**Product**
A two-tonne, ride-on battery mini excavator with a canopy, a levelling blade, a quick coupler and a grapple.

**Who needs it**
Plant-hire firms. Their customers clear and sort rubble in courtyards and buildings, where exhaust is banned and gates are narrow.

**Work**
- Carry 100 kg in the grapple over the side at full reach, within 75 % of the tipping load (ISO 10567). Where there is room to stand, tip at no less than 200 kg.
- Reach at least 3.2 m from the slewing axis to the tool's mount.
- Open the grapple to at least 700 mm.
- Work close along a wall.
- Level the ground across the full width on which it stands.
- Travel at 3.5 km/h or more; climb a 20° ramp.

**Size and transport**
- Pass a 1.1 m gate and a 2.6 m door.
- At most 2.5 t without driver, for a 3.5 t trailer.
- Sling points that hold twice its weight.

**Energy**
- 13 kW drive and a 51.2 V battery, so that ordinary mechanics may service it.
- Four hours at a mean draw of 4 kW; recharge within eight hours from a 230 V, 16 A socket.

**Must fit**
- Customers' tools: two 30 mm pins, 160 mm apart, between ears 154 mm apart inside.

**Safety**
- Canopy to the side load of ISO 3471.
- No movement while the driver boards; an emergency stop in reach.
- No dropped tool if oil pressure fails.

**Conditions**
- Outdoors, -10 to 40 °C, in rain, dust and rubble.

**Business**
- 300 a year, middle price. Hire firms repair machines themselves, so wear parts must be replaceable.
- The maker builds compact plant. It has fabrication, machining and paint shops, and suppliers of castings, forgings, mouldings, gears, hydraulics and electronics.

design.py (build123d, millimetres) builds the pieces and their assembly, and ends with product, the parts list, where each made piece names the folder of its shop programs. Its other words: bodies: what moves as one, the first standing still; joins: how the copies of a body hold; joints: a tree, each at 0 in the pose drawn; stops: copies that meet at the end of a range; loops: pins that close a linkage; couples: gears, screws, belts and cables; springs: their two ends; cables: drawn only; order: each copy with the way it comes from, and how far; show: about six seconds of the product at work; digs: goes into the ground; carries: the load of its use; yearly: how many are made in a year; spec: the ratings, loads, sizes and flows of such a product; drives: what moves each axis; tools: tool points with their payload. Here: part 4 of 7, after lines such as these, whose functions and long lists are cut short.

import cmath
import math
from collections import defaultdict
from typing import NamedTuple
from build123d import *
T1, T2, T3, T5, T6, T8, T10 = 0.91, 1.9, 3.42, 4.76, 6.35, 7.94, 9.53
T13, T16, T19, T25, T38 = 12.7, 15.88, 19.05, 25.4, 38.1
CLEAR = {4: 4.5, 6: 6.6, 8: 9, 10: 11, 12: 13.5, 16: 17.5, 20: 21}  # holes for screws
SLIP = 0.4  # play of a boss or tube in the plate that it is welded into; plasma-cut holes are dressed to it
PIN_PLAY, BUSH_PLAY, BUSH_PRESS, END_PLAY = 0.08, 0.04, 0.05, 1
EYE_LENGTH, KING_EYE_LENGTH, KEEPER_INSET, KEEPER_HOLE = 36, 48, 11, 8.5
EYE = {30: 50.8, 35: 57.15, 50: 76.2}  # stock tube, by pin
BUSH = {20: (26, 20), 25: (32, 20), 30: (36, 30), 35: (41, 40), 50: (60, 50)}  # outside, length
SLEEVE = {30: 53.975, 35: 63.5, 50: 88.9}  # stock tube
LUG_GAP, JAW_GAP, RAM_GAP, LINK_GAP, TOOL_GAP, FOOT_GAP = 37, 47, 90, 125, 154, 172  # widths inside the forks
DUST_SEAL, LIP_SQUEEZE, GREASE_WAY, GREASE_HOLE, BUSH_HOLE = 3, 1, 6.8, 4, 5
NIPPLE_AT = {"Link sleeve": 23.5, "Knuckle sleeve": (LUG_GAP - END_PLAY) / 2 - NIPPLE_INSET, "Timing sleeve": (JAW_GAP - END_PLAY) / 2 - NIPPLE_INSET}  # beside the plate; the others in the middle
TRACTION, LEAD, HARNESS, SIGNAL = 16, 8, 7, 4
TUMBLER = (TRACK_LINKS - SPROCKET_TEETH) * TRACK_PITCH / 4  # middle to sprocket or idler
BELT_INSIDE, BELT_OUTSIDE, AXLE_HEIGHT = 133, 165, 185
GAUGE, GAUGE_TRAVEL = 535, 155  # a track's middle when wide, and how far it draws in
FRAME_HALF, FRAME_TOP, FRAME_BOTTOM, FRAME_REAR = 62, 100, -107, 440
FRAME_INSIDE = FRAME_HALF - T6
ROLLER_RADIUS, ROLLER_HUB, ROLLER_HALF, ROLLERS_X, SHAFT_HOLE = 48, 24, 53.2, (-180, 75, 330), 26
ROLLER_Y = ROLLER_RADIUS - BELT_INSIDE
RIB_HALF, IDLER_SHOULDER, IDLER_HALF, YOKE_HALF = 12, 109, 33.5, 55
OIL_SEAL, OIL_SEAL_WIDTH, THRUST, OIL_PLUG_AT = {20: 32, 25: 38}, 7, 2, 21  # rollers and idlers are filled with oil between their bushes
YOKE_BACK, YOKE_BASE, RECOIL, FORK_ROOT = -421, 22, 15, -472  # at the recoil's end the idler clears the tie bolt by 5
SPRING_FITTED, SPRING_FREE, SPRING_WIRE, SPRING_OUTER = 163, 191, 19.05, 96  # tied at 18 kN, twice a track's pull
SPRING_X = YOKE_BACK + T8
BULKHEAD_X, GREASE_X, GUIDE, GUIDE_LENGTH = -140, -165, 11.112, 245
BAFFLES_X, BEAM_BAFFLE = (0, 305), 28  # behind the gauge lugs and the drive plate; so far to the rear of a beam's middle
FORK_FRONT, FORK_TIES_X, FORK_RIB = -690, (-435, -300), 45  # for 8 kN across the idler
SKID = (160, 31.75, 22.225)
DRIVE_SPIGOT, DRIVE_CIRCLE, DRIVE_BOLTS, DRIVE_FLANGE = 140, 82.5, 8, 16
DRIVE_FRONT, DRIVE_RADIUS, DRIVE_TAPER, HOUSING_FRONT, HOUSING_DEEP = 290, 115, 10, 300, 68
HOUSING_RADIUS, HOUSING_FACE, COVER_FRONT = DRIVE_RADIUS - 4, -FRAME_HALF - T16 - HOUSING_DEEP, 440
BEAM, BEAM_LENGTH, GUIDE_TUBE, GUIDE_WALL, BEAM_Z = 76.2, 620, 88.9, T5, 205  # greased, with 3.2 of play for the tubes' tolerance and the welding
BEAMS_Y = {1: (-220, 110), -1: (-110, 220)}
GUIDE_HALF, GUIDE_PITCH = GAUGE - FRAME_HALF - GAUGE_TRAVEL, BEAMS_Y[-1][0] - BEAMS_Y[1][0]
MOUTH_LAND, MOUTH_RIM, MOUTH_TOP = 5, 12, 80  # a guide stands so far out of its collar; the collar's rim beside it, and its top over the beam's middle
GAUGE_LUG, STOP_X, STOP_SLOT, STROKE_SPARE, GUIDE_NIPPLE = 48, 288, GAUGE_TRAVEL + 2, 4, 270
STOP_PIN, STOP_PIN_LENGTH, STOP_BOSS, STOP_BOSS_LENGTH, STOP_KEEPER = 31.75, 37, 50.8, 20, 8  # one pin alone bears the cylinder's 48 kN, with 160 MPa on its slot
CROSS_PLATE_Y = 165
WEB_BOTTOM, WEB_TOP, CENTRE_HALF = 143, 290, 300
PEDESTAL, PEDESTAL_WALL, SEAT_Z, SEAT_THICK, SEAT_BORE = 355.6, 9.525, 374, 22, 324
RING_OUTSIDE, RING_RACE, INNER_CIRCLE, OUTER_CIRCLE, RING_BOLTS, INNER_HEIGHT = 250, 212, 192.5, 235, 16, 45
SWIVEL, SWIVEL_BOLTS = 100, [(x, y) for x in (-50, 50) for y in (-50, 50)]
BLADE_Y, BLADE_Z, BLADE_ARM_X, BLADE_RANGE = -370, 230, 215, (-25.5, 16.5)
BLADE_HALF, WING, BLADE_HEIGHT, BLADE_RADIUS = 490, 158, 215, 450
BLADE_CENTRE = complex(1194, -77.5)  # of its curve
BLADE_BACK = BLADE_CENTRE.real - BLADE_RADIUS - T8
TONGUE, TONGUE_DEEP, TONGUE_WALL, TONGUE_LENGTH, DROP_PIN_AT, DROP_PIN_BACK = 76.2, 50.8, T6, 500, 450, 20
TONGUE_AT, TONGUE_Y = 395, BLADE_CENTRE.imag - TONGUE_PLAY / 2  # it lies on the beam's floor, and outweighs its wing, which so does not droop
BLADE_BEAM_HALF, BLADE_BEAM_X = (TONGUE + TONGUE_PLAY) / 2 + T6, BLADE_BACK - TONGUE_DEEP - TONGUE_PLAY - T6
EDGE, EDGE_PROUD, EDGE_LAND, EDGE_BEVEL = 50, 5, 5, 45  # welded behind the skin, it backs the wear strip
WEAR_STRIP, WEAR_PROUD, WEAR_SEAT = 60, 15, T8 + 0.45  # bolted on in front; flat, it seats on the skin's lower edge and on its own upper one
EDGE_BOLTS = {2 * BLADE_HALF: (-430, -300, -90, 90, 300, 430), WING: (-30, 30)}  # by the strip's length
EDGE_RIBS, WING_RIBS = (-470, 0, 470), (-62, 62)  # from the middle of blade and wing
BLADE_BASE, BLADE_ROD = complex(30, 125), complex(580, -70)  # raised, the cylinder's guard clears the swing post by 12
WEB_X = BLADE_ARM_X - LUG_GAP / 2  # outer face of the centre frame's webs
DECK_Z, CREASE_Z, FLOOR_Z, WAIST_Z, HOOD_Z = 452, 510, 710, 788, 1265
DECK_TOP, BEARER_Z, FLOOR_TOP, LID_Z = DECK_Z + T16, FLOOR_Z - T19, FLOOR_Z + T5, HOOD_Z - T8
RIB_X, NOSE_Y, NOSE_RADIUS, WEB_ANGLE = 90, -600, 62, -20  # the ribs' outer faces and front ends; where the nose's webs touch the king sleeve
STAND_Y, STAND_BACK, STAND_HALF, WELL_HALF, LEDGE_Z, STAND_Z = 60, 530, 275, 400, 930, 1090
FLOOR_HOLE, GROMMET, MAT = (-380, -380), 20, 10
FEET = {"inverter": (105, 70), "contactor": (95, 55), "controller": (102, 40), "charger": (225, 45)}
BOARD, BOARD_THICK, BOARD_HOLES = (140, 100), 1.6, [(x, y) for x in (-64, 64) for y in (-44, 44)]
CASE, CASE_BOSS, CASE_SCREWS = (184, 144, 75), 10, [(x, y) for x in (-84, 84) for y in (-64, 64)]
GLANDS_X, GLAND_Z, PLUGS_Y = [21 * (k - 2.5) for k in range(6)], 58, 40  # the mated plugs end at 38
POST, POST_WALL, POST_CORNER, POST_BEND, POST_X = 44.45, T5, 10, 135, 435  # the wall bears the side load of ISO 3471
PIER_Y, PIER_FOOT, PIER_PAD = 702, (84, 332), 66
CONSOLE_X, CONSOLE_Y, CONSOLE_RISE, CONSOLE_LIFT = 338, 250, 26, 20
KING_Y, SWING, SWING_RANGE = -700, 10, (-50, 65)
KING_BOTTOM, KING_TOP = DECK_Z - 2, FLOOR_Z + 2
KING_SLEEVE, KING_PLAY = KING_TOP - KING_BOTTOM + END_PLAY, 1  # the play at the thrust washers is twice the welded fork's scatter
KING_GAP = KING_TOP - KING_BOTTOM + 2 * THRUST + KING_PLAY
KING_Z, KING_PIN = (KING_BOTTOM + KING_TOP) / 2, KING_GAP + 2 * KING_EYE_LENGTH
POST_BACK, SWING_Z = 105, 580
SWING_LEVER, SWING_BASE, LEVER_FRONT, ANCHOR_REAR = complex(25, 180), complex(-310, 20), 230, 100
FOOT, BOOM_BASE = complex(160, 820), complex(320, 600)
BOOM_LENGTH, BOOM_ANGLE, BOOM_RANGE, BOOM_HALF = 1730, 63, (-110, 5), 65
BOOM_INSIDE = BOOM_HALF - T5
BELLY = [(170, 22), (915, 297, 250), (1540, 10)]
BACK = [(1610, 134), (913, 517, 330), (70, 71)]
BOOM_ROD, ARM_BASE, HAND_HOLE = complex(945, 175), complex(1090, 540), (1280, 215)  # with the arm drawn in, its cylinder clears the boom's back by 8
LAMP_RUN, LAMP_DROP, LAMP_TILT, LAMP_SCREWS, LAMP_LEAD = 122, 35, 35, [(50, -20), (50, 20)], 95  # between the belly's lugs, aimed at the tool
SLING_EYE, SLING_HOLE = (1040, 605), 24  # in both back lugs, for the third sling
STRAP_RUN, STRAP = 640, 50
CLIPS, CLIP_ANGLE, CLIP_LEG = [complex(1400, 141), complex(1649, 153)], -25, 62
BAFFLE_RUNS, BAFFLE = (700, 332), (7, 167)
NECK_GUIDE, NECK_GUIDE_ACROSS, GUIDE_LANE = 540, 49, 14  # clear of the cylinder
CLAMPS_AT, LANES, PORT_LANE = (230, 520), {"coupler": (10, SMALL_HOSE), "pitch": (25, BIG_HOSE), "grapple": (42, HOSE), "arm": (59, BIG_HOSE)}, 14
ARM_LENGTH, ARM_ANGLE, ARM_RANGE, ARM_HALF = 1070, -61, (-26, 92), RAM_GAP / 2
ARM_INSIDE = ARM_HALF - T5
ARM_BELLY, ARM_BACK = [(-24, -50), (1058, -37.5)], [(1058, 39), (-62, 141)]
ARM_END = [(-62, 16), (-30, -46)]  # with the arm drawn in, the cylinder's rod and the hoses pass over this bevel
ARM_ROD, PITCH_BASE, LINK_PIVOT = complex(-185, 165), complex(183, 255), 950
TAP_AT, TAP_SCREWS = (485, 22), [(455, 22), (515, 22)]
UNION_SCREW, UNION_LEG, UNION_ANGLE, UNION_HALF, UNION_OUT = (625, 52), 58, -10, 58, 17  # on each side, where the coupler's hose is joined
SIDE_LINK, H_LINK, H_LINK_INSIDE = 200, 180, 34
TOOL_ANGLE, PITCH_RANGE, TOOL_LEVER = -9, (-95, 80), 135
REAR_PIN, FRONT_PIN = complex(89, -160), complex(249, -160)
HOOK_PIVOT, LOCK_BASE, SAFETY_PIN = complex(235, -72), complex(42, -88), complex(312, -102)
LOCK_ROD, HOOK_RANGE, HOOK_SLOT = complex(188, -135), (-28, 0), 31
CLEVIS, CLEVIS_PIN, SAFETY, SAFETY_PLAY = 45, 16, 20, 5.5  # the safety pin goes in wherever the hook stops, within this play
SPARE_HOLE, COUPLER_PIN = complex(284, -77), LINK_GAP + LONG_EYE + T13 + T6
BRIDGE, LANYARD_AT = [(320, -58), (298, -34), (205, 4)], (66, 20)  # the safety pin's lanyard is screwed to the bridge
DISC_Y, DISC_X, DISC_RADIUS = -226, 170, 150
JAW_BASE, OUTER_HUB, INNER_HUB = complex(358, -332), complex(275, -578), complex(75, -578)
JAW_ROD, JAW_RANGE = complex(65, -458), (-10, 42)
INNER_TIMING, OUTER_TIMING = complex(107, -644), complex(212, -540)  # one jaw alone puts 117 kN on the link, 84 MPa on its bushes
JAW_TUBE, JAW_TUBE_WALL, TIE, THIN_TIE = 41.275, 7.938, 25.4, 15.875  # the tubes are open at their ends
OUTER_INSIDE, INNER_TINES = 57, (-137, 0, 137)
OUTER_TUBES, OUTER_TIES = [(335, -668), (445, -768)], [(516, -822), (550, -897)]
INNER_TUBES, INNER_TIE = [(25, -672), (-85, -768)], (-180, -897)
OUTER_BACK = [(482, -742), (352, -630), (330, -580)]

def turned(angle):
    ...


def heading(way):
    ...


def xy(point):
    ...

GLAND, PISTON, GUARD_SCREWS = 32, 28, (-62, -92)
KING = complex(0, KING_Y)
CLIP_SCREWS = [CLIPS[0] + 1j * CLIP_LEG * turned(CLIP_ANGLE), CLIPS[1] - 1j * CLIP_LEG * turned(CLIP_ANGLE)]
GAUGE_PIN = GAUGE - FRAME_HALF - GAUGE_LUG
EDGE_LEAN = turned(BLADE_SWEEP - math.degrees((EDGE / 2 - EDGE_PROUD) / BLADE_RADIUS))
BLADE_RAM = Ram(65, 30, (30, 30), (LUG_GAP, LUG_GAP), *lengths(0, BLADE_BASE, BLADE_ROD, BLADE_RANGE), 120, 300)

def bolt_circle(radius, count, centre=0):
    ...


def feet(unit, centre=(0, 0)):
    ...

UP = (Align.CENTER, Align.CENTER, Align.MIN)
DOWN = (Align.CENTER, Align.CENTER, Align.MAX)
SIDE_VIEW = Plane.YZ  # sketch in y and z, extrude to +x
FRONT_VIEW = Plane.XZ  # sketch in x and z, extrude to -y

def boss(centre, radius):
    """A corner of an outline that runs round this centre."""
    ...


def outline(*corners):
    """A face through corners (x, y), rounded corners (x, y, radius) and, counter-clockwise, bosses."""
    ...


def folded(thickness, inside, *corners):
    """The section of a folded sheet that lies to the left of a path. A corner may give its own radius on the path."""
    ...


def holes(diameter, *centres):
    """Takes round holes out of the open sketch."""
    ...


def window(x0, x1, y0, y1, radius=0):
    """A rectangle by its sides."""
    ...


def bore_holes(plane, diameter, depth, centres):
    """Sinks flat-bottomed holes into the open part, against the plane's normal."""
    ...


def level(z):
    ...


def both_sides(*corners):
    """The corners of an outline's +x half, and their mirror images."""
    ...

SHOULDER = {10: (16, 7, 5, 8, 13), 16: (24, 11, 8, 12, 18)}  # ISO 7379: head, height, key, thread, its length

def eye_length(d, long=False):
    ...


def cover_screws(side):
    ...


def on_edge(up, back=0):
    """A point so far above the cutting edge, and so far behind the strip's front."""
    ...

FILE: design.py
def make_controller_case():
    length, width, height = CASE
    with BuildPart() as part:
        with BuildSketch():
            RectangleRounded(2 * FEET["controller"][0] + 18, 2 * FEET["controller"][1] + 20, 6)
            holes(CLEAR[6], *feet("controller"))
        extrude(amount=4)
        with BuildSketch():
            RectangleRounded(length, width, 8)
        extrude(amount=height)
        with BuildSketch(level(3)):
            RectangleRounded(length - 6, width - 6, 5)
            holes(14, *CASE_SCREWS)
        extrude(amount=height, mode=Mode.SUBTRACT)
        with Locations(*BOARD_HOLES):
            Cylinder(4, CASE_BOSS + 3, align=UP)
        bore_holes(level(CASE_BOSS + 3), 4, 10, BOARD_HOLES)
        bore_holes(level(height), 4, 12, CASE_SCREWS)
        with BuildSketch(FRONT_VIEW.offset(width / 2), FRONT_VIEW.offset(-width / 2 - 8)):  # split frames, which open to pass the plugs and seal one cable in each insert
            with Locations((0, GLAND_Z)):
                RectangleRounded(146, 28, 4)
        extrude(amount=8)
        bore_holes(FRONT_VIEW.offset(width), HARNESS, 2 * width, [(x, GLAND_Z) for x in GLANDS_X])
    return part.part


def make_controller_lid():
    with BuildPart() as part:
        with BuildSketch():
            RectangleRounded(CASE[0], CASE[1], 8)
            holes(CLEAR[4], *CASE_SCREWS)
        extrude(amount=3)
    return part.part


def make_controller_board():
    with BuildPart() as part:
        with BuildSketch():
            Rectangle(*BOARD)
            holes(4.3, *BOARD_HOLES)
        extrude(amount=BOARD_THICK)
    return part.part


# ================================================================ swing post

def make_post_side():
    with BuildPart() as part:
        with BuildSketch():
            add(outline((POST_BACK, KING_BOTTOM - T19 - 8, 6), (POST_BACK + 50, KING_BOTTOM - T19 - 8, 15), boss(BOOM_BASE, 44), (235, 720, 150), boss(FOOT, 48), (POST_BACK, 770, 60)))
            holes(EYE[35] + SLIP, FOOT, BOOM_BASE)
        extrude(amount=T10)
    return part.part


def make_post_lug():
    half = FOOT_GAP / 2
    with BuildPart() as part:
        with BuildSketch():
            add(outline(boss(0, 56), (POST_BACK, -half), (POST_BACK + 52, -half), (POST_BACK + 52, half), (POST_BACK, half)))
            holes(EYE[50] + SLIP, 0)
        extrude(amount=T19)
    return part.part


def make_post_back():
    with BuildPart() as part:
        with BuildSketch(SIDE_VIEW):
            add(window(KING_Z - KING_GAP / 2, KING_Z + KING_GAP / 2, -FOOT_GAP / 2, FOOT_GAP / 2))
        extrude(amount=T10)
    return part.part


def make_post_shelf():
    """Carries the swing lever's force across to the other side."""
    with BuildPart() as part:
        with BuildSketch():
            add(window(POST_BACK + T10, LEVER_FRONT, -FOOT_GAP / 2, FOOT_GAP / 2))
        extrude(amount=T16)
    return part.part


def make_swing_lever():
    """It wraps the post's corner, and is welded to its side and its back."""
    side = FOOT_GAP / 2 + T10
    with BuildPart() as part:
        with BuildSketch():
            add(outline((POST_BACK, 10), (POST_BACK, side), (LEVER_FRONT, side), (LEVER_FRONT, side + 25), (120, side + 105, 120), boss(SWING_LEVER, 36), (70, side + 5, 60), (POST_BACK - 16, 10)))
            holes(EYE[30] + SLIP, SWING_LEVER)
        extrude(amount=T16)
    return part.part


# ================================================================ boom

def boom_outline():
    return outline(boss(0, 45), *BELLY, boss(BOOM_LENGTH, 48), *BACK)


def make_boom_side(hand_hole):
    with BuildPart() as part:
        with BuildSketch():
            add(boom_outline())
            holes(SLEEVE[35] + SLIP, 0)
            holes(EYE[35] + SLIP, BOOM_LENGTH)
            holes(CLEAR[6], CLIP_SCREWS[0])
            if hand_hole:
                with Locations(HAND_HOLE):
                    SlotOverall(110, 72, rotation=-27, mode=Mode.SUBTRACT)
        extrude(amount=T5)
    return part.part


def make_boom_belly():
    """Its ends are folded up to close the box."""
    with BuildPart() as part:
        with BuildSketch():
            add(folded(T6, 15, (148, 82), *BELLY, (1597, 132)))
        extrude(amount=BOOM_INSIDE, both=True)
        bore_holes(Plane(under_neck(LAMP_RUN)), 6, T6, LAMP_SCREWS)
        bore_holes(Plane(under_neck(LAMP_RUN)), GROMMET, T6, [(LAMP_LEAD, 0)])
    return part.part


def make_belly_strap():
    with BuildPart() as part:
        with BuildSketch():
            RectangleRounded(STRAP, 2 * BOOM_INSIDE - 10, 6)
        extrude(amount=T6)
    return part.part


def on_flange(start, end, run):
    """A place so far along a flange, with X from start to end and Y to the left of it."""
    return Pos(*start[:2]) * Rot(0, 0, heading(complex(*end[:2]) - complex(*start[:2]))) * Pos(run, 0)


def on_back(run):
    """On the boom's back, from its foot."""
    return on_flange(BACK[2], BACK[1], run)


def on_neck(run, across=0):
    """On the boom's back, from its knee."""
    return on_flange(BACK[1], BACK[0], run) * Pos(0, 0, across)


def under_neck(run):
    """On the boom's belly, from its knee, with Z outward."""
    return on_flange(BELLY[1], BELLY[2], run) * Rot(90, 0, 0)

def make_boom_back():
    with BuildPart() as part:
        with BuildSketch():
            add(folded(T6, 0, *BACK))
        extrude(amount=BOOM_INSIDE, both=True)
        for spot in (*map(on_back, CLAMPS_AT), on_neck(NECK_GUIDE, NECK_GUIDE_ACROSS), on_neck(NECK_GUIDE, -NECK_GUIDE_ACROSS)):
            bore_holes(Plane(spot * Rot(-90, 0, 0)), 6, T6, [(0, 0)])
    return part.part


def make_foot_cheek():
    with BuildPart() as part:
        with BuildSketch():
            add(outline(boss(0, 45), (170, 30, 30), (235, 65, 15), (205, 130, 15), (70, 63)))
            holes(SLEEVE[35] + SLIP, 0)
        extrude(amount=T10)
    return part.part


def make_tip_cheek():
    with BuildPart() as part:
        with BuildSketch():
            add(outline(boss(BOOM_LENGTH, 48), (1606, 127, 40), (1500, 170, 25), (1435, 80, 25), (1542, 18, 40)))
            holes(EYE[35] + SLIP, BOOM_LENGTH)
            holes(6, CLIP_SCREWS[1])
        extrude(amount=T10)
    return part.part


def make_belly_lug():
    with BuildPart() as part:
        with BuildSketch():
            add(outline((748, 250), (757, 226), (868, 232, 80), boss(BOOM_ROD, 42), (1020, 212, 80), (1132, 184), (1145, 210), (915, 340)))
            add(boom_outline(), mode=Mode.SUBTRACT)
            holes(EYE[35] + SLIP, BOOM_ROD)
        extrude(amount=T8)
    return part.part


def make_back_lug():
    with BuildPart() as part:
        with BuildSketch():
            add(outline((965, 440), (1225, 320), (1240, 347), (1150, 425, 80), boss(ARM_BASE, 42), boss(SLING_EYE, 30), (965, 482)))
            add(boom_outline(), mode=Mode.SUBTRACT)
            holes(EYE[35] + SLIP, ARM_BASE)
            holes(SLING_HOLE, SLING_EYE)
        extrude(amount=T8)
    return part.part


def make_hose_clamp(*lanes):
    with BuildPart() as part:
        with BuildSketch(SIDE_VIEW):
            add(window(0, 26, -lanes[-1][0] - 13, lanes[-1][0] + 13, 4))
            for across, d in lanes:
                holes(d + 1, (13, across), (13, -across))
        extrude(amount=15, both=True)
        bore_holes(FRONT_VIEW, CLEAR[6], 26, [(0, 0)])
    return part.part


def make_pipe_clip():
    with BuildPart() as part:
        with BuildSketch():
            add(window(-10, 10, 0, CLIP_LEG + 10, 2))
            holes(CLEAR[6], (0, CLIP_LEG))
        extrude(amount=3)
        with BuildSketch(SIDE_VIEW):
            add(window(-13, 13, 0, 25, 8))
            holes(13, (0, 13))
        extrude(amount=10, both=True)
    return part.part


def make_boom_baffle():
    with BuildPart() as part:
        with BuildSketch(SIDE_VIEW):
            add(window(-BAFFLE[1], -BAFFLE[0], -BOOM_INSIDE, BOOM_INSIDE))
            add(window(-140, -40, -42, 42, 20), mode=Mode.SUBTRACT)
        extrude(amount=T5 / 2, both=True)
    return part.part


def make_work_lamp():
    head = Plane(Pos(0, 0, LAMP_DROP) * Rot(0, LAMP_TILT, 0))
    with BuildPart() as part:
        with BuildSketch():
            add(window(-12, LAMP_SCREWS[0][0] + 10, -38, 38, 4))
            holes(CLEAR[6], *LAMP_SCREWS)
        extrude(amount=4)
        with BuildSketch(FRONT_VIEW.offset(35), FRONT_VIEW.offset(-38)):
            add(outline((-8, 0), (16, 0), boss((0, LAMP_DROP), 9)))
        extrude(amount=3)
        with BuildSketch(head):
            RectangleRounded(54, 70, 10)
        extrude(amount=14, both=True)
        with BuildSketch(head.offset(14)):  # lens
            RectangleRounded(46, 62, 7)
        extrude(amount=-2, mode=Mode.SUBTRACT)
    return part.part


# ================================================================ arm and links

def make_arm_side():
    with BuildPart() as part:
        with BuildSketch():
            add(outline(*ARM_BELLY, boss(ARM_LENGTH, 37), ARM_BACK[0], (*ARM_BACK[1], 15 + T6), (*ARM_END[0], 15 + T6), ARM_END[1]))
            holes(SLEEVE[35] + SLIP, 0)
            holes(SLEEVE[30] + SLIP, LINK_PIVOT, ARM_LENGTH)
            holes(CLEAR[8], *TAP_SCREWS, UNION_SCREW)
        extrude(amount=T5)
    return part.part


def make_arm_belly():
    with BuildPart() as part:
        with BuildSketch():
            add(folded(T6, 0, *ARM_BELLY))
        extrude(amount=ARM_INSIDE, both=True)
        under = Plane(on_flange(*ARM_BELLY, -ARM_BELLY[0][0]) * Rot(90, 0, 0))
        bore_holes(under, 22, T6, [(x, NIPPLE_AT.get(sleeve, 0)) for x, sleeve in ((0, "Arm sleeve"), (LINK_PIVOT, "Link sleeve"))])  # over the nipples
    return part.part


def make_arm_back():
    with BuildPart() as part:
        with BuildSketch():
            add(folded(T6, 15, *ARM_BACK, *ARM_END))
        extrude(amount=ARM_INSIDE, both=True)
    return part.part


def make_heel_plate():
    with BuildPart() as part:
        with BuildSketch():
            add(outline(boss(0, 46), (310, -12, 60), (410, 35, 28), (238, 130, 130), boss(PITCH_BASE, 42), (-30, 295, 380), boss(ARM_ROD, 42), (-75, 70, 90)))
            add(outline((-72, 152, 10), (85, 145, 10), (5, 225, 30)), mode=Mode.SUBTRACT)
            holes(SLEEVE[35] + SLIP, 0)
            holes(EYE[35] + SLIP, ARM_ROD, PITCH_BASE)
        extrude(amount=T8)
    return part.part


def make_stop_tap():
    with BuildPart() as part:
        Box(100, 44, 34, align=UP)
        with Locations((0, 0, 17)):
            Cylinder(9, 150, rotation=(0, 90, 0))
        with BuildSketch(*[SIDE_VIEW.offset(x) for x in (-75, -59, 50, 66)]):  # unions and their nuts
            with Locations((0, 17)):
                RegularPolygon(24 / 2, 6, major_radius=False)
        extrude(amount=9)
        with Locations((0, -22, 17)):  # capped coupling
            Cylinder(11, 32, rotation=(90, 0, 0), align=UP)
        Cylinder(11, 38, align=UP)
        with BuildSketch():  # spindle
            RegularPolygon(14 / 2, 6, major_radius=False)
        extrude(amount=46)
        bore_holes(level(34), CLEAR[8], 34, [(x - TAP_AT[0], 0) for x, _ in TAP_SCREWS])
    return part.part


def make_hose_union():
    """With the ferrules of its two hoses. Z is the axis of the screw in its strap."""
    line = Plane((0, UNION_LEG, UNION_OUT), x_dir=(0, 1, 0), z_dir=(1, 0, 0))
    with BuildPart() as part:
        with BuildSketch():
            add(window(-12, 12, -11, UNION_LEG + 9, 4))
            holes(CLEAR[8], 0)
        extrude(amount=3)
        with Locations((0, UNION_LEG)):
            Box(16, 18, UNION_OUT + 9, align=UP)
        with Locations(line):
            Cylinder(7, 2 * UNION_HALF)
        with BuildSketch(line.offset(-26), line.offset(14)):
            RegularPolygon(17 / 2, 6, major_radius=False)
        extrude(amount=12)
    return part.part


def make_side_link():
    with BuildPart() as part:
        with BuildSketch():
            add(outline(boss(0, 35), (SIDE_LINK / 2, 22, 110), boss(SIDE_LINK, 35), (SIDE_LINK / 2, 78, 190)))
            holes(EYE[30] + SLIP, 0, SIDE_LINK)
        extrude(amount=T13)
    return part.part


def make_h_link_side():
    with BuildPart() as part:
        with BuildSketch():
            add(outline(boss(0, 36), (H_LINK / 2, -24, 200), boss(H_LINK, 36), (H_LINK / 2, 24, 200)))
            holes(SLEEVE[30] + SLIP, 0, H_LINK)
        extrude(amount=T10)
    return part.part


def make_h_link_web():
    with BuildPart() as part:
        with BuildSketch(FRONT_VIEW):
            add(window(88, 128, -H_LINK_INSIDE, H_LINK_INSIDE))
        extrude(amount=T10 / 2, both=True)
    return part.part


# ================================================================ quick coupler

def make_coupler_side(keepers):
    """The fixed hook opens to the rear; the front pin lies against the flat sole."""
    throat, y, half = REAR_PIN.real + 15, REAR_PIN.imag, HOOK_SLOT / 2
    with BuildPart() as part:
        with BuildSketch():
            add(outline(boss(0, 40), (5, -115, 25), (40, y + half, 8), (throat, y + half, half), (throat, y - half, half), (58, y - half, 4), (62, y - 40, 14), (150, y - 46, 35), (172, y + half, 20),
                        (318, y + half, 14), (345, -95, 20), (305, -38, 25), (262, -30, 20), (235, 8, 30), boss(TOOL_LEVER, 42), (66, 24, 60)))
            holes(EYE[30] + SLIP, 0, TOOL_LEVER)
            holes(EYE[30] + SLIP if keepers else 30 + SLIP, HOOK_PIVOT, LOCK_BASE)
            holes(SAFETY if keepers else CLEAR[SAFETY], SAFETY_PIN)
            holes(CLEAR[SAFETY], SPARE_HOLE)
        extrude(amount=T13)
    return part.part


def make_pin_plate():
    reach = abs(HOOK_PIVOT - LOCK_BASE)
    with BuildPart() as part:
        with BuildSketch():
            add(outline(boss(0, 27), (45, -14, 30), (reach - 45, -14, 30), boss(reach, 29), (reach - 45, 14, 30), (45, 14, 30)))
            holes(30 + SLIP, 0, reach)
        extrude(amount=-T6)
    return part.part


def on_bridge():
    return on_flange(BRIDGE[2], BRIDGE[1], 0) * Rot(-90, 0, 0)


def make_coupler_bridge():
    with BuildPart() as part:
        with BuildSketch():
            add(folded(T8, 12, *BRIDGE))
        extrude(amount=LINK_GAP / 2, both=True)
        bore_holes(Plane(on_bridge()), 6, T8, [LANYARD_AT])
    return part.part


def make_coupler_hook():
    """Its lip lies square to the line from its pivot, so that the load does not open it."""
    y, half, along = FRONT_PIN.imag, HOOK_SLOT / 2, turned(heading(FRONT_PIN - HOOK_PIVOT) + 90)
    mouth = [(*xy(FRONT_PIN + complex(run, rise) * along), rounding) for run, rise, rounding in ((30, -half, 3), (-15, -half, half), (-15, half, half - 1))]
    with BuildPart() as part:
        with BuildSketch():
            add(outline(boss(HOOK_PIVOT, 44), boss(LOCK_ROD, 21), (205, y - 44, 35), (278, y - 38, 12), *mouth, (280, y + 37, 20), boss(SAFETY_PIN, 29)))
            holes(SLEEVE[30] + SLIP, HOOK_PIVOT)
            holes(CLEVIS_PIN, LOCK_ROD)
            holes(SAFETY + 2 * SAFETY_PLAY, SAFETY_PIN)
        extrude(amount=T25 / 2, both=True)
    return part.part


def make_lock_barrel():
    """Locked, its piston has 3 mm left, to take up wear and the play of the hooks."""
    with BuildPart() as part:
        with BuildSketch():
            add(outline((0, 0), (26, 0), (26, 16), (73, 16), (73, 10.05), (88, 10.05), (88, 22), (0, 22)))
        revolve(axis=Axis.X)
        Cylinder(24, LINK_GAP - END_PLAY)
        Hole((30 + BUSH_PLAY) / 2)
        with Locations((50, 26)):  # check valve
            Box(40, 14, 36)
    return part.part


def make_lock_rod():
    face = 70 - abs(LOCK_ROD - LOCK_BASE)
    with BuildPart() as part:
        with BuildSketch():
            add(outline((face - 13, 0), (-25, 0), (-25, 10), (face, 10), (face, 15.95), (face - 13, 15.95)))
        revolve(axis=Axis.X)
        with Locations((-8, 0)):  # clevis
            Box(48, 32, CLEVIS - 0.2)
        with Locations((2, 0)):
            Box(52, 34, T25 + 1, mode=Mode.SUBTRACT)
        Hole(CLEVIS_PIN / 2)
    return part.part


def make_shoulder_screw(d, length):
    """ISO 7379."""
    head, height, key, size, thread_length = SHOULDER[d]
    with BuildPart() as part:
        Cylinder(head / 2, height, align=UP)
        Cylinder(d / 2 - 0.02, length, align=DOWN)
        Cylinder(size / 2, length + thread_length, align=DOWN)
        with BuildSketch(level(height)):
            RegularPolygon(key / 2, 6, major_radius=False)
        extrude(amount=-height / 2, mode=Mode.SUBTRACT)
    return part.part


def make_safety_pin():
    with BuildPart() as part:
        with BuildSketch(FRONT_VIEW):
            add(outline((0, -LINK_GAP - 2 * T13), (SAFETY / 2, -LINK_GAP - 2 * T13), (SAFETY / 2, 0), (14, 0), (14, 5), (12, 8), (14, 11), (14, 36, 5), (0, 36)))
        revolve()
    return part.part


# ================================================================ grapple

def make_grapple_ear():
    with BuildPart() as part:
        with BuildSketch():
            add(outline((58, DISC_Y), (285, DISC_Y), boss(FRONT_PIN, 38), (169, -158, 70), boss(REAR_PIN, 38)))
            holes(EYE[30] + SLIP, REAR_PIN, FRONT_PIN)
        extrude(amount=T10)
    return part.part


def make_grapple_disc():
    with BuildPart() as part:
        Cylinder(DISC_RADIUS, T13, align=DOWN)
    return part.part


def make_grapple_side():
    top = DISC_Y - T13
    with BuildPart() as part:
        with BuildSketch():
            add(outline((52, top), (24, -440, 200), boss(INNER_HUB, 46), boss(OUTER_HUB, 48), (332, -475, 140), (412, -355, 10), (412, -298, 10), (292, top), (250, top),
                        (294, -305, 60), (296, -426, 48), (106, -426, 42), (112, top)))
            holes(EYE[30] + SLIP, JAW_BASE, OUTER_HUB, INNER_HUB)
        extrude(amount=T10)
    return part.part


def make_grapple_nose():
    with BuildPart() as part:
        with BuildSketch():
            add(folded(T6, 8, (411, -355), (411, -296), (362, -280)))
        extrude(amount=TOOL_GAP / 2, both=True)
    return part.part


def make_grapple_chin():
    with BuildPart() as part:
        with BuildSketch():
            add(folded(T6, 0, (342, -460), (376, -409)))
        extrude(amount=TOOL_GAP / 2, both=True)
    return part.part


def make_rod_hoop():
    half = TOOL_GAP / 2 + T10 - 1
    with BuildPart() as part:
        with BuildSketch(FRONT_VIEW.offset(385)):
            add(folded(T6, 8, (55, half), (-108, half), (-108, -half), (55, -half)))
        extrude(amount=38)
        add([side * make_grapple_side() for side in pair(TOOL_GAP / 2, T10)], mode=Mode.SUBTRACT)
    return part.part


def serrated(*points):
    """A gripping edge: a tooth at each point, and a hollow to the left between them."""
    teeth = [complex(*p) for p in points]
    corners = [(*points[0], 2)]
    for a, b in zip(teeth, teeth[1:]):
        corners += [(*xy((a + b) / 2 + 7j * (b - a) / abs(b - a)), 16), (*xy(b), 2)]
    return corners


def make_outer_tine():
    edge = serrated((316, -730), (350, -757), (388, -775), (420, -803), (452, -835), (482, -870), (512, -902), (538, -930))
    with BuildPart() as part:
        with BuildSketch():
            add(outline(boss(OUTER_HUB, 42), (292, -660, 60), *edge, (553, -990, 8), (541, -1000, 3), (548, -1024, 6), (584, -1024, 10), (594, -850, 210), OUTER_BACK[0], (*OUTER_BACK[1], 40)))
            holes(SLEEVE[30] + SLIP, OUTER_HUB)
            holes(JAW_TUBE + SLIP, *OUTER_TUBES)
            holes(TIE + SLIP, OUTER_TIES[1])
        extrude(amount=T10)
    return part.part


def make_jaw_back():
    with BuildPart() as part:
        with BuildSketch():
            add(folded(T5, 12, *[(x - 4, y - 4) for x, y in OUTER_BACK]))
        extrude(amount=OUTER_INSIDE, both=True)
    return part.part


def make_tip_plate():
    with BuildPart() as part:
        with BuildSketch():
            add(outline(*both_sides((OUTER_INSIDE, 0), (OUTER_INSIDE, -95), (OUTER_INSIDE - 10, -95, 3), (OUTER_INSIDE - 18, -32, 12))))
        extrude(amount=T6 / 2, both=True)
    return part.part


def make_timing_lug():
    with BuildPart() as part:
        with BuildSketch():
            add(outline(boss(OUTER_TIMING, 39), boss(OUTER_TUBES[0], 29), (322, -626, 20), boss(OUTER_HUB, 38)))
            holes(JAW_TUBE + SLIP, OUTER_TUBES[0])
            holes(SLEEVE[30] + SLIP, OUTER_HUB)
            holes(EYE[35] + SLIP, OUTER_TIMING)
        extrude(amount=T10)
    return part.part


def make_inner_tine():
    edge = serrated((-150, -930), (-124, -895), (-94, -860), (-62, -826), (-28, -792), (8, -760), (44, -730))
    with BuildPart() as part:
        with BuildSketch():
            add(outline(boss(INNER_TUBES[0], 36), (-150, -770, 200), (-218, -880, 150), (-203, -1032, 8), (-178, -1032, 6), (-160, -1004, 3), (-172, -994, 8), *edge))
            holes(JAW_TUBE + SLIP, *INNER_TUBES)
            holes(TIE + SLIP, INNER_TIE)
        extrude(amount=T10 / 2, both=True)
    return part.part


def make_jaw_lever():
    with BuildPart() as part:
        with BuildSketch():
            add(outline(boss(JAW_ROD, 39), (28, -590, 80), boss(INNER_TUBES[1], 32), boss(INNER_TIMING, 39)))
            holes(SLEEVE[30] + SLIP, INNER_HUB)
            holes(EYE[35] + SLIP, JAW_ROD, INNER_TIMING)
            holes(JAW_TUBE + SLIP, *INNER_TUBES)
        extrude(amount=T10)
    return part.part


def make_timing_link():
    reach = abs(OUTER_TIMING - INNER_TIMING)
    with BuildPart() as part:
        with BuildSketch():
            add(outline(boss(0, 42), (reach / 2, -20, 80), boss(reach, 42), (reach / 2, 20, 80)))
            holes(SLEEVE[35] + SLIP, 0, reach)
        extrude(amount=T10 / 2, both=True)
    return part.part


# ================================================================ how it goes together

HERE, FLIP = Location(), Rot(180, 0, 0)
ABOVE, BELOW, AHEAD, BEHIND, LEFT, RIGHT = (0, 0, 1), (0, 0, -1), (0, -1, 0), (0, 1, 0), (1, 0, 0), (-1, 0, 0)
PLUS_X, MINUS_X, PLUS_Y, MINUS_Y = (1, 0, 0), (-1, 0, 0), (0, 1, 0), (0, -1, 0)  # in a link's own frame
APART, SIDEWAYS = [(0, 0, -1), (0, 0, 1)], [LEFT, RIGHT]  # the ways in of a left and a right copy
places, bodies = defaultdict(list), defaultdict(list)
joins, groups, joints, loops, drives = [], [], [], [], []


def at(point, angle=0, across=0):
    return Pos(*xy(complex(point)), across) * Rot(0, 0, angle)


def facing(way, *point):
    """A place whose Z points this way."""
    return Plane(point, z_dir=way).location


def world(frame, *point):
    return [round(v, 4) for v in (frame * Pos(*point)).position]


def direction(frame, way=ABOVE):
    return [round(v, 6) for v in (frame * Pos(*way)).position - frame.position]


def pair(inside, thickness):
    """The places of a link's left and right plate."""
    return Pos(0, 0, -inside - thickness), Pos(0, 0, inside)


def sides(inside, thickness):
    """The same for plates that are drawn in the side view of the whole machine."""
    return Pos(inside, 0, 0), Pos(-inside - thickness, 0, 0)


def across(point, angle=90):
    """A pin's place on a link: Z toward its keeper bolt on the left, X along that bolt."""
    return at(point, angle) * FLIP


class Fork(NamedTuple):
    place: Location
    d: int
    gap: float
    body: str
    eye: float


class Stage:
    """A sub-assembly: its copies, where they lie, how they are joined, and the steps that build it."""

    def __init__(self, name, body, frame=HERE):
        self.name, self.body, self.frame, self.steps, self.seats = name, body, frame, [], []

    def place(self, piece, spot, body=None):
        places[piece].append(self.frame * spot)
        bodies[body or self.body].append(name := f"{piece}-{len(places[piece])}")
        return name

    def step(self, names, way, travel=0):
        if not self.steps:
            self.steps.append({"put": names})
        elif isinstance(way, dict):
            self.steps.append({"put": names, **way})
        else:
            self.steps.append({"put": names, "from": way, "travel": travel})

    def put(self, piece, *spots, way=None, travel=60, beyond=(), body=None, **joined):
        """Without a way, each copy comes in along its own Z; beyond lists further moves outward. A join names copies for all, or lists with one for each."""
        spots, batches = spots or [HERE], defaultdict(list)
        names = [self.place(piece, spot, body) for spot in spots]
        for k, (name, spot) in enumerate(zip(names, spots)):
            own = direction(self.frame, way[k] if isinstance(way, list) else way) if way else direction(self.frame * spot)
            batches[tuple(own)].append(name)
            joins.extend([name, other[k] if isinstance(other, list) else other, how] for how, others in joined.items() for other in others)
        for own, batch in batches.items():
            self.step(batch, {"path": [[travel * v for v in own], *map(list, beyond)]} if beyond else list(own), travel)
        return names if len(names) > 1 else names[0]

    def unit(self, fixed, moving, way, travel):
        """The two parts of a bought unit, each as (piece, spot, body)."""
        names = [self.place(*fixed), self.place(*moving)]
        self.step(names, direction(self.frame, way), travel)
        return names

    def take(self, other, way, travel=0):
        """Brings in a finished sub-assembly, along one way or a list of moves from its place outward."""
        groups.append({"group": other.name, "steps": other.steps})
        route = {"path": [direction(other.frame, move) for move in way]} if isinstance(way, list) else direction(other.frame, way)
        self.step([f"@{other.name}"], route, travel)

    def screws(self, piece, face, points, body=None):
        """Those without a lock nut are set with thread-locking compound."""
        return self.put(piece, *[face * Pos(*p) for p in points], travel=int(piece.rpartition("x")[2]) + 5, body=body)

    def nuts(self, d, plate, way, points):
        """Weld nuts, on the side of a thin plate that faces this way."""
        self.put(f"Weld nut M{d}", *[facing(way, *p) for p in points], travel=15, weld=[plate])

    def close(self, piece, inside, flanges, d, points):
        """Welds the left side plate of a box on, with its nuts inside."""
        side = Stage(f"left side of the {self.name}", self.body, self.frame)
        plate = side.put(piece, pair(inside, T5)[0])
        side.nuts(d, plate, ABOVE, [(*p, -inside) for p in points])
        self.take(side, BELOW, 60)
        joins.extend([plate, flange, "weld"] for flange in flanges)
        return plate

    def clamp(self, piece, spot):
        self.put(piece, spot, way=tuple(direction(spot, PLUS_Y)))
        self.screws("Cap screw M6x35", spot * Pos(0, 26) * Rot(-90, 0, 0), [(0, 0)])

    def eyes(self, spot, d, gap, plates, long=False):
        self.put(f"Long eye {d}" if long else f"Eye {d}", spot * Pos(0, 0, gap / 2), spot * FLIP * Pos(0, 0, gap / 2), travel=25, weld=[list(plates)])
        return Fork(self.frame * spot, d, gap, self.body, eye_length(d, long))

    def sleeve(self, piece, spot, d, gap, plates=()):
        """Its nipple points along the place's X."""
        name = self.put(piece, spot, travel=gap, weld=plates)
        self.seats.append((piece, name, spot, d, gap - END_PLAY))
        return name

    def bushes(self):
        """Pressed in when the weldment has been bored and painted."""
        for piece, name, spot, d, length in self.seats:
            ends = [spot * face * Pos(0, 0, length / 2) for face in (HERE, FLIP)]
            self.put(f"Bush {d}", *[end * Pos(0, 0, -DUST_SEAL) for end in ends[:1 if length < 2 * BUSH[d][1] else 2]], travel=BUSH[d][1] + 5, press=[name])
            self.put(f"Dust seal {d}", *ends, travel=8, press=[name])
            if piece != "Short sleeve":
                self.put("Small grease nipple" if piece in NIPPLE_AT else "Grease nipple", spot * Pos(SLEEVE[d] / 2, 0, NIPPLE_AT.get(piece, 0)) * SIDE_VIEW.location, travel=12)

    def wheel(self, piece, d, half):
        """A roller or idler with its bushes, seals and thrust washers."""
        name, ends = self.put(piece), [face * Pos(0, 0, half) for face in (HERE, FLIP)]
        self.put(f"Bush {d}", *[end * Pos(0, 0, -OIL_SEAL_WIDTH) for end in ends], travel=32, press=[name])
        self.put(f"Oil seal {d}", *ends, travel=12, press=[name])
        self.put(f"Thrust washer {d}", *ends, travel=8)
        return name

    def pin(self, piece, fork, length=None, keepers=1, beyond=()):
        head = self.frame.inverse() * fork.place * Pos(0, 0, fork.gap / 2 + fork.eye)
        length, radius = length or fork.gap + 2 * fork.eye, EYE[fork.d] / 2
        self.put(piece, head, travel=length + 2, body=fork.body)
        if piece in ("Short pin", "Swing pin"):
            self.put("Grease nipple", head * Pos(0, 0, -length) * FLIP, travel=12, beyond=beyond, body=fork.body)
        for depth in (KEEPER_INSET, length - KEEPER_INSET)[:keepers]:
            self.screws(f"Bolt M8x{KEEPER_BOLT[fork.d]}", head * Pos(radius, 0, -depth) * Rot(0, 90, 0), [(0, 0)], fork.body)
            self.put("Lock nut M8", head * Pos(-radius, 0, -depth) * Rot(0, -90, 0), travel=18, beyond=beyond, body=fork.body)

    def cylinder(self, name, ram, frame, base, rod, on, pushes, flip=False, way=MINUS_Y, travel=200):
        """A cylinder between two pins of a frame, with its hinge, its slide and the loop that it closes."""
        line = frame * at(base, heading(rod - base)) * (FLIP if flip else HERE)
        eye, own, low = line * Pos(abs(rod - base), 0, 0), self.frame.inverse(), name.lower()
        names = self.unit((f"{name} barrel", own * line, f"{low} barrel"), (f"{name} rod", own * eye, f"{low} rod"), tuple(direction(own * line, way)), travel)
        hinge(f"{low} barrel", on, line)
        joints.append({"name": f"{low} rod", "type": "slide", "on": f"{low} barrel", "moves": f"{low} rod", "at": world(eye, 0, 0, 0), "axis": direction(line, PLUS_X),
                       "range": [ram.shut - abs(rod - base), ram.out - abs(rod - base)]})
        loop(f"{low} rod", pushes, eye)
        if ram.guard:
            self.put(f"{name} guard", own * eye, way=tuple(direction(own * line, MINUS_Y)), body=f"{low} rod")
            self.screws("Bolt M8x16", own * eye * FRONT_VIEW.offset(ram.radius + 4 + T3).location, [(x, 0) for x in GUARD_SCREWS], f"{low} rod")
        rams[name] = line
        return names


def hinge(name, on, frame, span=None, moves=None, **more):
    joints.append({"name": name, "type": "hinge", "on": on, "moves": moves or name, "at": world(frame, 0, 0, 0), "axis": direction(frame), **({"range": list(span)} if span else {}), **more})


def loop(first, second, frame):
    loops.append({"between": [first, second], "at": world(frame, 0, 0, 0), "axis": direction(frame)})


def drive(joint, by, rated, peak, speed, **more):
    # A cylinder's torque at 245 bar, less 5 %, varies with its lever: rated is the mean of its working stroke, peak the most
    # A cylinder's brake is its load-holding valve, and a track's its counterbalance valve
    drives.append({"joint": joint, "by": by, "rated": rated, "peak": peak, "speed": speed, "brake": True, **more})


KEEPER_BOLT = {30: 65, 35: 70, 50: 90}
FORWARD = Plane((0, 0, 0), x_dir=AHEAD, z_dir=RIGHT).location
BLADE = Pos(0, BLADE_Y, BLADE_Z) * FORWARD
SWING_POST = at(KING, SWING) * FORWARD
BOOM = SWING_POST * at(FOOT, BOOM_ANGLE)
ARM = BOOM * at(BOOM_LENGTH, ARM_ANGLE - BOOM_ANGLE)
TOOL = ARM * at(ARM_LENGTH, TOOL_ANGLE - ARM_ANGLE)
TRACK = {s: Pos(s * GAUGE, 0, AXLE_HEIGHT) * SIDE_VIEW.location for s in (1, -1)}
CONSOLES = {s: Pos(s * CONSOLE_X, CONSOLE_Y, LEDGE_Z + CONSOLE_RISE) * SIDE_VIEW.location for s in (1, -1)}
RAISED = {1: CONSOLES[1] * Rot(0, 0, -CONSOLE_LIFT), -1: CONSOLES[-1]}
PIERS = [at(complex(POST_X, PIER_Y)), at(complex(-POST_X, PIER_Y), 180)]
HAND = {1: "left", -1: "right"}
rams, couples, springs, stops = {}, [], [], []
machine = Stage("machine", "frame")

# ---------------------------------------------------------------- centre frame; all welds are MAG fillets

centre = Stage("centre frame", "frame")
left_web = centre.put("Centre web", sides(WEB_X - T10, T10)[0])
TURNED = {1: HERE, -1: Rot(0, 180, 0)}  # the right side's beams and guides are the left side's, turned round
tubes = centre.put("Beam guide", *[Pos(0, y, BEAM_Z) * SIDE_VIEW.location * TURNED[s] for s, side in BEAMS_Y.items() for y in side], way=LEFT, travel=520, weld=[left_web])
webs = [left_web, centre.put("Centre web", sides(WEB_X - T10, T10)[1], way=RIGHT, travel=140, weld=tubes)]
ends = centre.put("Centre end", Pos(0, T10 - CENTRE_HALF, 0), Pos(0, CENTRE_HALF, 0), way=[AHEAD, BEHIND], travel=130, weld=webs)
crosses = centre.put("Centre end", *[Pos(0, s * CROSS_PLATE_Y + T10 / 2, 0) for s in HAND], travel=160, weld=webs)  # under the pedestal's front and rear
top = centre.put("Centre top", Pos(0, 0, WEB_TOP), weld=[*webs, *ends, *crosses])
stop_faces = {s: [Plane((s * STOP_X, y - s * (GUIDE_TUBE / 2 + STOP_BOSS_LENGTH), BEAM_Z), x_dir=ABOVE, z_dir=(0, -s, 0)).location for y in BEAMS_Y[s]] for s in HAND}
centre.put("Stop boss", *stop_faces[1], *stop_faces[-1], travel=25, weld=[tubes])
lugs = centre.put("Blade pivot lug", *sides(BLADE_ARM_X + LUG_GAP / 2, T10), way=AHEAD, weld=[top, tubes[0]])
blade_forks = [centre.eyes(Plane((s * BLADE_ARM_X, BLADE_Y, BLADE_Z), x_dir=ABOVE, z_dir=(s, 0, 0)).location, 30, LUG_GAP, plates) for s, plates in zip((1, -1), zip(lugs, webs))]
mouths = [at(complex(s * (GUIDE_HALF - MOUTH_LAND), y), 90 - 90 * s, BEAM_Z) for s in HAND for y in BEAMS_Y[s]]
centre.put("Guide collar", *mouths, way=[LEFT, LEFT, RIGHT, RIGHT], travel=25, weld=[tubes, tubes[2:] + tubes[:2]])
PEDESTAL_HEIGHT = SEAT_Z - SEAT_THICK - WEB_TOP - T10
pedestal = centre.put("Slew pedestal", Pos(0, 0, WEB_TOP + T10 + PEDESTAL_HEIGHT / 2), weld=[top])
ring_seat = centre.put("Slew seat", Pos(0, 0, SEAT_Z), weld=[pedestal])
lugs = centre.put("Blade cylinder lug", *sides(LUG_GAP / 2, T13), way=AHEAD, travel=100, weld=[top, ends[0], ring_seat])
blade_base = centre.eyes(BLADE * across(BLADE_BASE, 60), 30, LUG_GAP, lugs, long=True)
centre.put("Grease nipple", *[Pos(s * GUIDE_NIPPLE, y, BEAM_Z + GUIDE_TUBE / 2) for s in HAND for y in BEAMS_Y[s]], travel=12)
machine.take(centre, ABOVE)

# ---------------------------------------------------------------- side frames

gauge_forks, side_frames, gauge_stops = {}, {}, {}
for s, hand in HAND.items():
    body, out = f"{hand} side", HERE if s > 0 else FLIP
    side = side_frames[s] = Stage(f"{hand} side frame", body, TRACK[s])
    halves = {1: side.put("Left frame half")}
    halves[-1] = side.put("Right frame half", way=BELOW, weld=[halves[1]])
    channel = halves[-s]
    side.put("Bulkhead", Pos(BULKHEAD_X, 0, 0) * Rot(0, 90, 0), way=MINUS_Y, travel=180, weld=halves.values())
    side.put("Frame baffle", *[Pos(x, 0, 0) for x in (*[y + BEAM_BAFFLE for y in BEAMS_Y[s]], *BAFFLES_X)], way=MINUS_Y, travel=205, weld=halves.values())
    side.put("Fork tie", *[Pos(x, 0, 0) for x in FORK_TIES_X], way=MINUS_Y, travel=205, weld=halves.values())
    side.put("Fork tie", *[Pos(x, 0, 0) * FLIP for x in FORK_TIES_X], way=MINUS_Y, travel=85, weld=halves.values())
    side.put("Frame end", Pos(FRAME_REAR - 10, 0, 0), way=PLUS_X, weld=halves.values())
    for j, half in halves.items():
        side.put("Yoke guide", *[Pos(FORK_FRONT + GUIDE_LENGTH / 2, i * (T38 + 1 + GUIDE) / 2, j * (FRAME_INSIDE - GUIDE / 2)) for i in (-1, 1)], way=MINUS_X, travel=275, weld=[half])
        side.put("Fork rib", (HERE if j > 0 else FLIP) * Pos(0, 0, FRAME_HALF), weld=[half])
    side.put("Track skid", Pos(0, FRAME_TOP + SKID[1] / 2, 0), way=PLUS_Y, weld=halves.values())
    plate = side.put("Drive plate", out * Pos(0, 0, -FRAME_HALF), way=(0, 0, -s), weld=[channel])
    housing = side.put("Drive housing", rim := out * Pos(0, 0, HOUSING_FACE), way=(0, 0, -s), weld=[plate])
    blocks = [rim * Pos(*p) * Rot(0, 0, j * DRIVE_TAPER) * FLIP for j in (-1, 1) for p in cover_screws(j)]
    side.put("Weld block", *blocks, travel=25, weld=[housing])
    beams = side.put("Side beam", *[Pos(y, BEAM_Z - AXLE_HEIGHT, -s * (FRAME_HALF + BEAM_LENGTH / 2)) * TURNED[s] for y in BEAMS_Y[s]], way=(0, 0, -s), weld=[channel])
    gauge_stops[s] = (beams[0], channel, tubes[1 - s])
    spot = Plane((0, BEAM_Z - AXLE_HEIGHT, -s * (FRAME_HALF + GAUGE_LUG)), x_dir=(0, 0, s), z_dir=PLUS_Y).location
    lugs = side.put("Gauge lug", *[spot * plate for plate in pair(LUG_GAP / 2, T10)[::-1]], way=(0, 0, -s), weld=[channel])
    gauge_forks[s] = side.eyes(spot * Rot(0, 0, -90), 30, LUG_GAP, lugs)
    for k, x in enumerate(ROLLERS_X, 1):
        roller = Stage(f"{hand} roller {k}", f"{hand} roller {k}", TRACK[s] * Pos(x, ROLLER_Y, 0))
        roller.wheel("Track roller", 20, ROLLER_HALF)
        roller.put("Roller shaft", travel=115, body=body)
        roller.put("Oil plug", facing(PLUS_X, ROLLER_HUB - 0.5, 0, OIL_PLUG_AT), travel=12)
        side.take(roller, MINUS_Y, 80)
        hinge(roller.body, body, roller.frame)
    for face in (HERE, FLIP):
        side.put("Bolt M10x25", *[Pos(x, ROLLER_Y, 0) * face * Pos(0, 0, FRAME_HALF) for x in ROLLERS_X], travel=30)
    idler = Stage(f"{hand} idler", f"{hand} idler", TRACK[s] * Pos(-TUMBLER, 0, 0))
    wheel = idler.wheel("Idler", 25, IDLER_HALF)
    tensioner = Stage(f"{hand} tensioner", body, TRACK[s])
    tensioner.put("Idler yoke")
    tensioner.put("Spring seat", facing(PLUS_X, YOKE_BACK, 0, 0))
    spring = tensioner.put("Recoil spring", facing(PLUS_X, SPRING_X, 0, 0))
    tensioner.put("Grease ram", way=PLUS_X, travel=210)
    tie = facing(MINUS_X, YOKE_BACK - YOKE_BASE, 0, 0)
    tensioner.put("Tie washer", tie)
    tensioner.screws("Bolt M16x30", tie * Pos(0, 0, 6), [(0, 0)])
    tensioner.take(idler, MINUS_X, 170)
    tensioner.put("Idler axle", Pos(-TUMBLER, 0, 0), travel=115)
    tensioner.put("Oil plug", Pos(-TUMBLER, 0, 0.5 - YOKE_HALF) * FLIP, travel=12)
    side.take(tensioner, MINUS_X, 600)  # the belt holds it in, against the ram; grease moves it, but it rides with the frame
    axle = Pos(TUMBLER, 0, 0) * out
    motor = side.unit(("Travel motor", axle), ("Travel hub", axle, f"{hand} track"), (0, 0, s), 220)
    side.screws("Cap screw M10x30", axle * Pos(0, 0, -FRAME_HALF - T16) * FLIP, bolt_circle(DRIVE_CIRCLE, DRIVE_BOLTS))
    side.put("Drive cover", rim, way=(0, 0, -s))
    side.put("Button screw M8x16", *[block * Pos(0, 0, T3) for block in blocks], travel=20)
    sprocket = side.put("Sprocket", axle, travel=110, body=f"{hand} track")
    side.screws("Cap screw M10x35", axle * Pos(0, 0, T19 / 2), bolt_circle(DRIVE_CIRCLE, DRIVE_BOLTS), f"{hand} track")
    joints.append({"name": f"{hand} gauge", "type": "slide", "on": "frame", "moves": body, "at": [s * GUIDE_HALF, BEAMS_Y[s][0], BEAM_Z], "axis": [s, 0, 0], "range": [-GAUGE_TRAVEL, 0]})
    hinge(f"{hand} track", body, TRACK[s] * Pos(TUMBLER, 0, 0))
    hinge(idler.body, body, idler.frame)
    couples.append({"follows": idler.body, "drive": f"{hand} track", "between": [sprocket, wheel], "belt": side.place("Track belt", HERE)})
    springs.append({"copy": spring, "from": [body, world(TRACK[s], SPRING_X, 0, 0)], "to": [body, world(TRACK[s], SPRING_X + SPRING_FITTED, 0, 0)]})
    drive(f"{hand} track", motor, 1300, 1500, 480)

gauge_ram = [machine.place("Gauge barrel", Pos(GAUGE_PIN, 0, BEAM_Z) * Rot(0, 0, 180), "left side"), machine.place("Gauge rod", Pos(-GAUGE_PIN, 0, BEAM_Z) * Rot(0, 0, 180), "right side")]

for s, (beam, channel, tube) in gauge_stops.items():
    machine.take(side_frames[s], (0, 0, s), 480)
    pins = machine.put("Stop pin", *stop_faces[s], travel=STOP_PIN_LENGTH + 1)
    if s < 0:
        machine.steps[-1]["aside"] = {name: [0, 9, 0] for name in gauge_ram}
    machine.put("Bolt M8x65", *[face * facing(PLUS_X, STOP_BOSS / 2, 0, -STOP_KEEPER) for face in stop_faces[s]], travel=70)
    machine.put("Lock nut M8", *[face * facing(MINUS_X, -STOP_BOSS / 2, 0, -STOP_KEEPER) for face in stop_faces[s]], travel=18)
    if s > 0:
        machine.step(gauge_ram, {"path": [[0, 9, 0], [-800, 0, 0]]})
    stops += [{"joint": f"{HAND[s]} gauge", "at": 0, "between": [beam, pins[0]]}, {"joint": f"{HAND[s]} gauge", "at": -GAUGE_TRAVEL, "between": [channel, tube]}]
for fork in gauge_forks.values():
    machine.pin("Short pin", fork)
drive("left gauge", gauge_ram, 34000, 45000, 40, **{"with": "right gauge"})  # one floating cylinder moves both sides, each to its stop

# ---------------------------------------------------------------- blade

blade = Stage("blade", "blade", BLADE)
plate = blade.put("Blade plate")
EDGE_FACE = Plane(on_edge(0), x_dir=ABOVE, z_dir=xy(-EDGE_LEAN)).location
edge = blade.put("Cutting edge", EDGE_FACE, weld=[plate])
beam = blade.put("Blade beam", way=MINUS_X, weld=[plate])
blade.put("Edge rib", *[Pos(0, 0, z) for z in EDGE_RIBS], way=MINUS_X, travel=80, weld=[edge, beam])
arms = blade.put("Blade arm", Pos(0, 0, -BLADE_ARM_X), Pos(0, 0, BLADE_ARM_X), way=MINUS_X, travel=80, weld=[plate, beam, edge])
for arm_plate, s in zip(arms, (-1, 1)):
    blade.sleeve("Short sleeve", Pos(0, 0, s * BLADE_ARM_X), 30, LUG_GAP, [arm_plate])
lugs = blade.put("Blade rod lug", *pair(LUG_GAP / 2, T10), way=MINUS_X, travel=80, weld=[beam])
blade_rod = blade.eyes(across(BLADE_ROD), 30, LUG_GAP, lugs)
blade.bushes()
STRIP_FACE, EDGE_BACK = EDGE_FACE * Pos(0, -WEAR_PROUD, -WEAR_SEAT), EDGE_FACE * Pos(0, EDGE / 2, T13)
blade.put("Blade wear strip", STRIP_FACE, way=PLUS_X)
blade.screws("Bolt M12x35", EDGE_BACK, [(x, 0) for x in EDGE_BOLTS[2 * BLADE_HALF]])
for s, hand in HAND.items():
    wing = Stage(f"{hand} wing", "blade", BLADE)
    middle = Pos(0, 0, -s * (BLADE_HALF + 2 + WING / 2))
    face = wing.put("Blade wing", middle)
    edge = wing.put("Wing edge", middle * EDGE_FACE, weld=[face])
    tongue = wing.put("Wing tongue", Pos(BLADE_BACK - TONGUE_DEEP / 2, TONGUE_Y, -s * TONGUE_AT) * (FLIP if s > 0 else HERE), way=MINUS_X, weld=[face], rests=[beam])
    wing.put("Wing rib", *[middle * Pos(0, 0, z) for z in WING_RIBS], way=MINUS_X, travel=80, weld=[face, edge, tongue])
    wing.put("Wing wear strip", middle * STRIP_FACE, way=PLUS_X)
    wing.screws("Bolt M12x35", middle * EDGE_BACK, [(x, 0) for x in EDGE_BOLTS[WING]])
    blade.take(wing, (0, 0, -s), 370)
blade.put("Drop pin", *[facing(PLUS_Y, BLADE_BACK - DROP_PIN_BACK, BLADE_CENTRE.imag + BLADE_BEAM_HALF, s * DROP_PIN_AT) for s in HAND], travel=110, rests=[beam])
machine.take(blade, PLUS_X, 200)
for fork in blade_forks:
    machine.pin("Short pin", fork)
hinge("blade", "frame", BLADE, BLADE_RANGE)
drive("blade", machine.cylinder("Blade", BLADE_RAM, BLADE, BLADE_BASE, BLADE_ROD, "frame", "blade", flip=True), 9500, 9900, 20)
machine.pin("Swing pin", blade_base)
machine.pin("Short pin", blade_rod)
machine.step(["Track belt-1", "Track belt-2"], {"in_place": "wound"})  # endless belts, levered on with the idlers run back

# ---------------------------------------------------------------- slew ring and upper frame

machine.unit(("Swivel body", Pos(0, 0, WEB_TOP + T10)), ("Swivel stem", Pos(0, 0, WEB_TOP + T10), "upper"), ABOVE, 150)
machine.screws("Cap screw M8x20", Pos(0, 0, WEB_TOP + T10 + 12), SWIVEL_BOLTS)
ring = machine.unit(("Slew inner ring", Pos(0, 0, SEAT_Z)), ("Slew outer ring", Pos(0, 0, SEAT_Z), "upper"), ABOVE, 250)
machine.screws("Cap screw M12x65", Pos(0, 0, SEAT_Z + INNER_HEIGHT), bolt_circle(INNER_CIRCLE, RING_BOLTS))

upper = Stage("upper frame", "upper")
deck = upper.put("Deck", Pos(0, 0, DECK_Z))
upper.put("Ring pad", Pos(0, 0, DECK_Z), way=BELOW, weld=[deck])
ribs = upper.put("Deck rib", *sides(RIB_X - T16, T16), weld=[deck])
nose_plate = upper.put("Nose plate", way=AHEAD, weld=[deck, *ribs])
king = upper.sleeve("King sleeve", at(KING, -60, KING_Z), 50, KING_SLEEVE, [deck])
middle = Pos(0, 0, (DECK_TOP + BEARER_Z) / 2)
nose_webs = upper.put("Nose web", middle, middle * Rot(0, 180, 0), way=SIDEWAYS, weld=[deck, ribs, king])
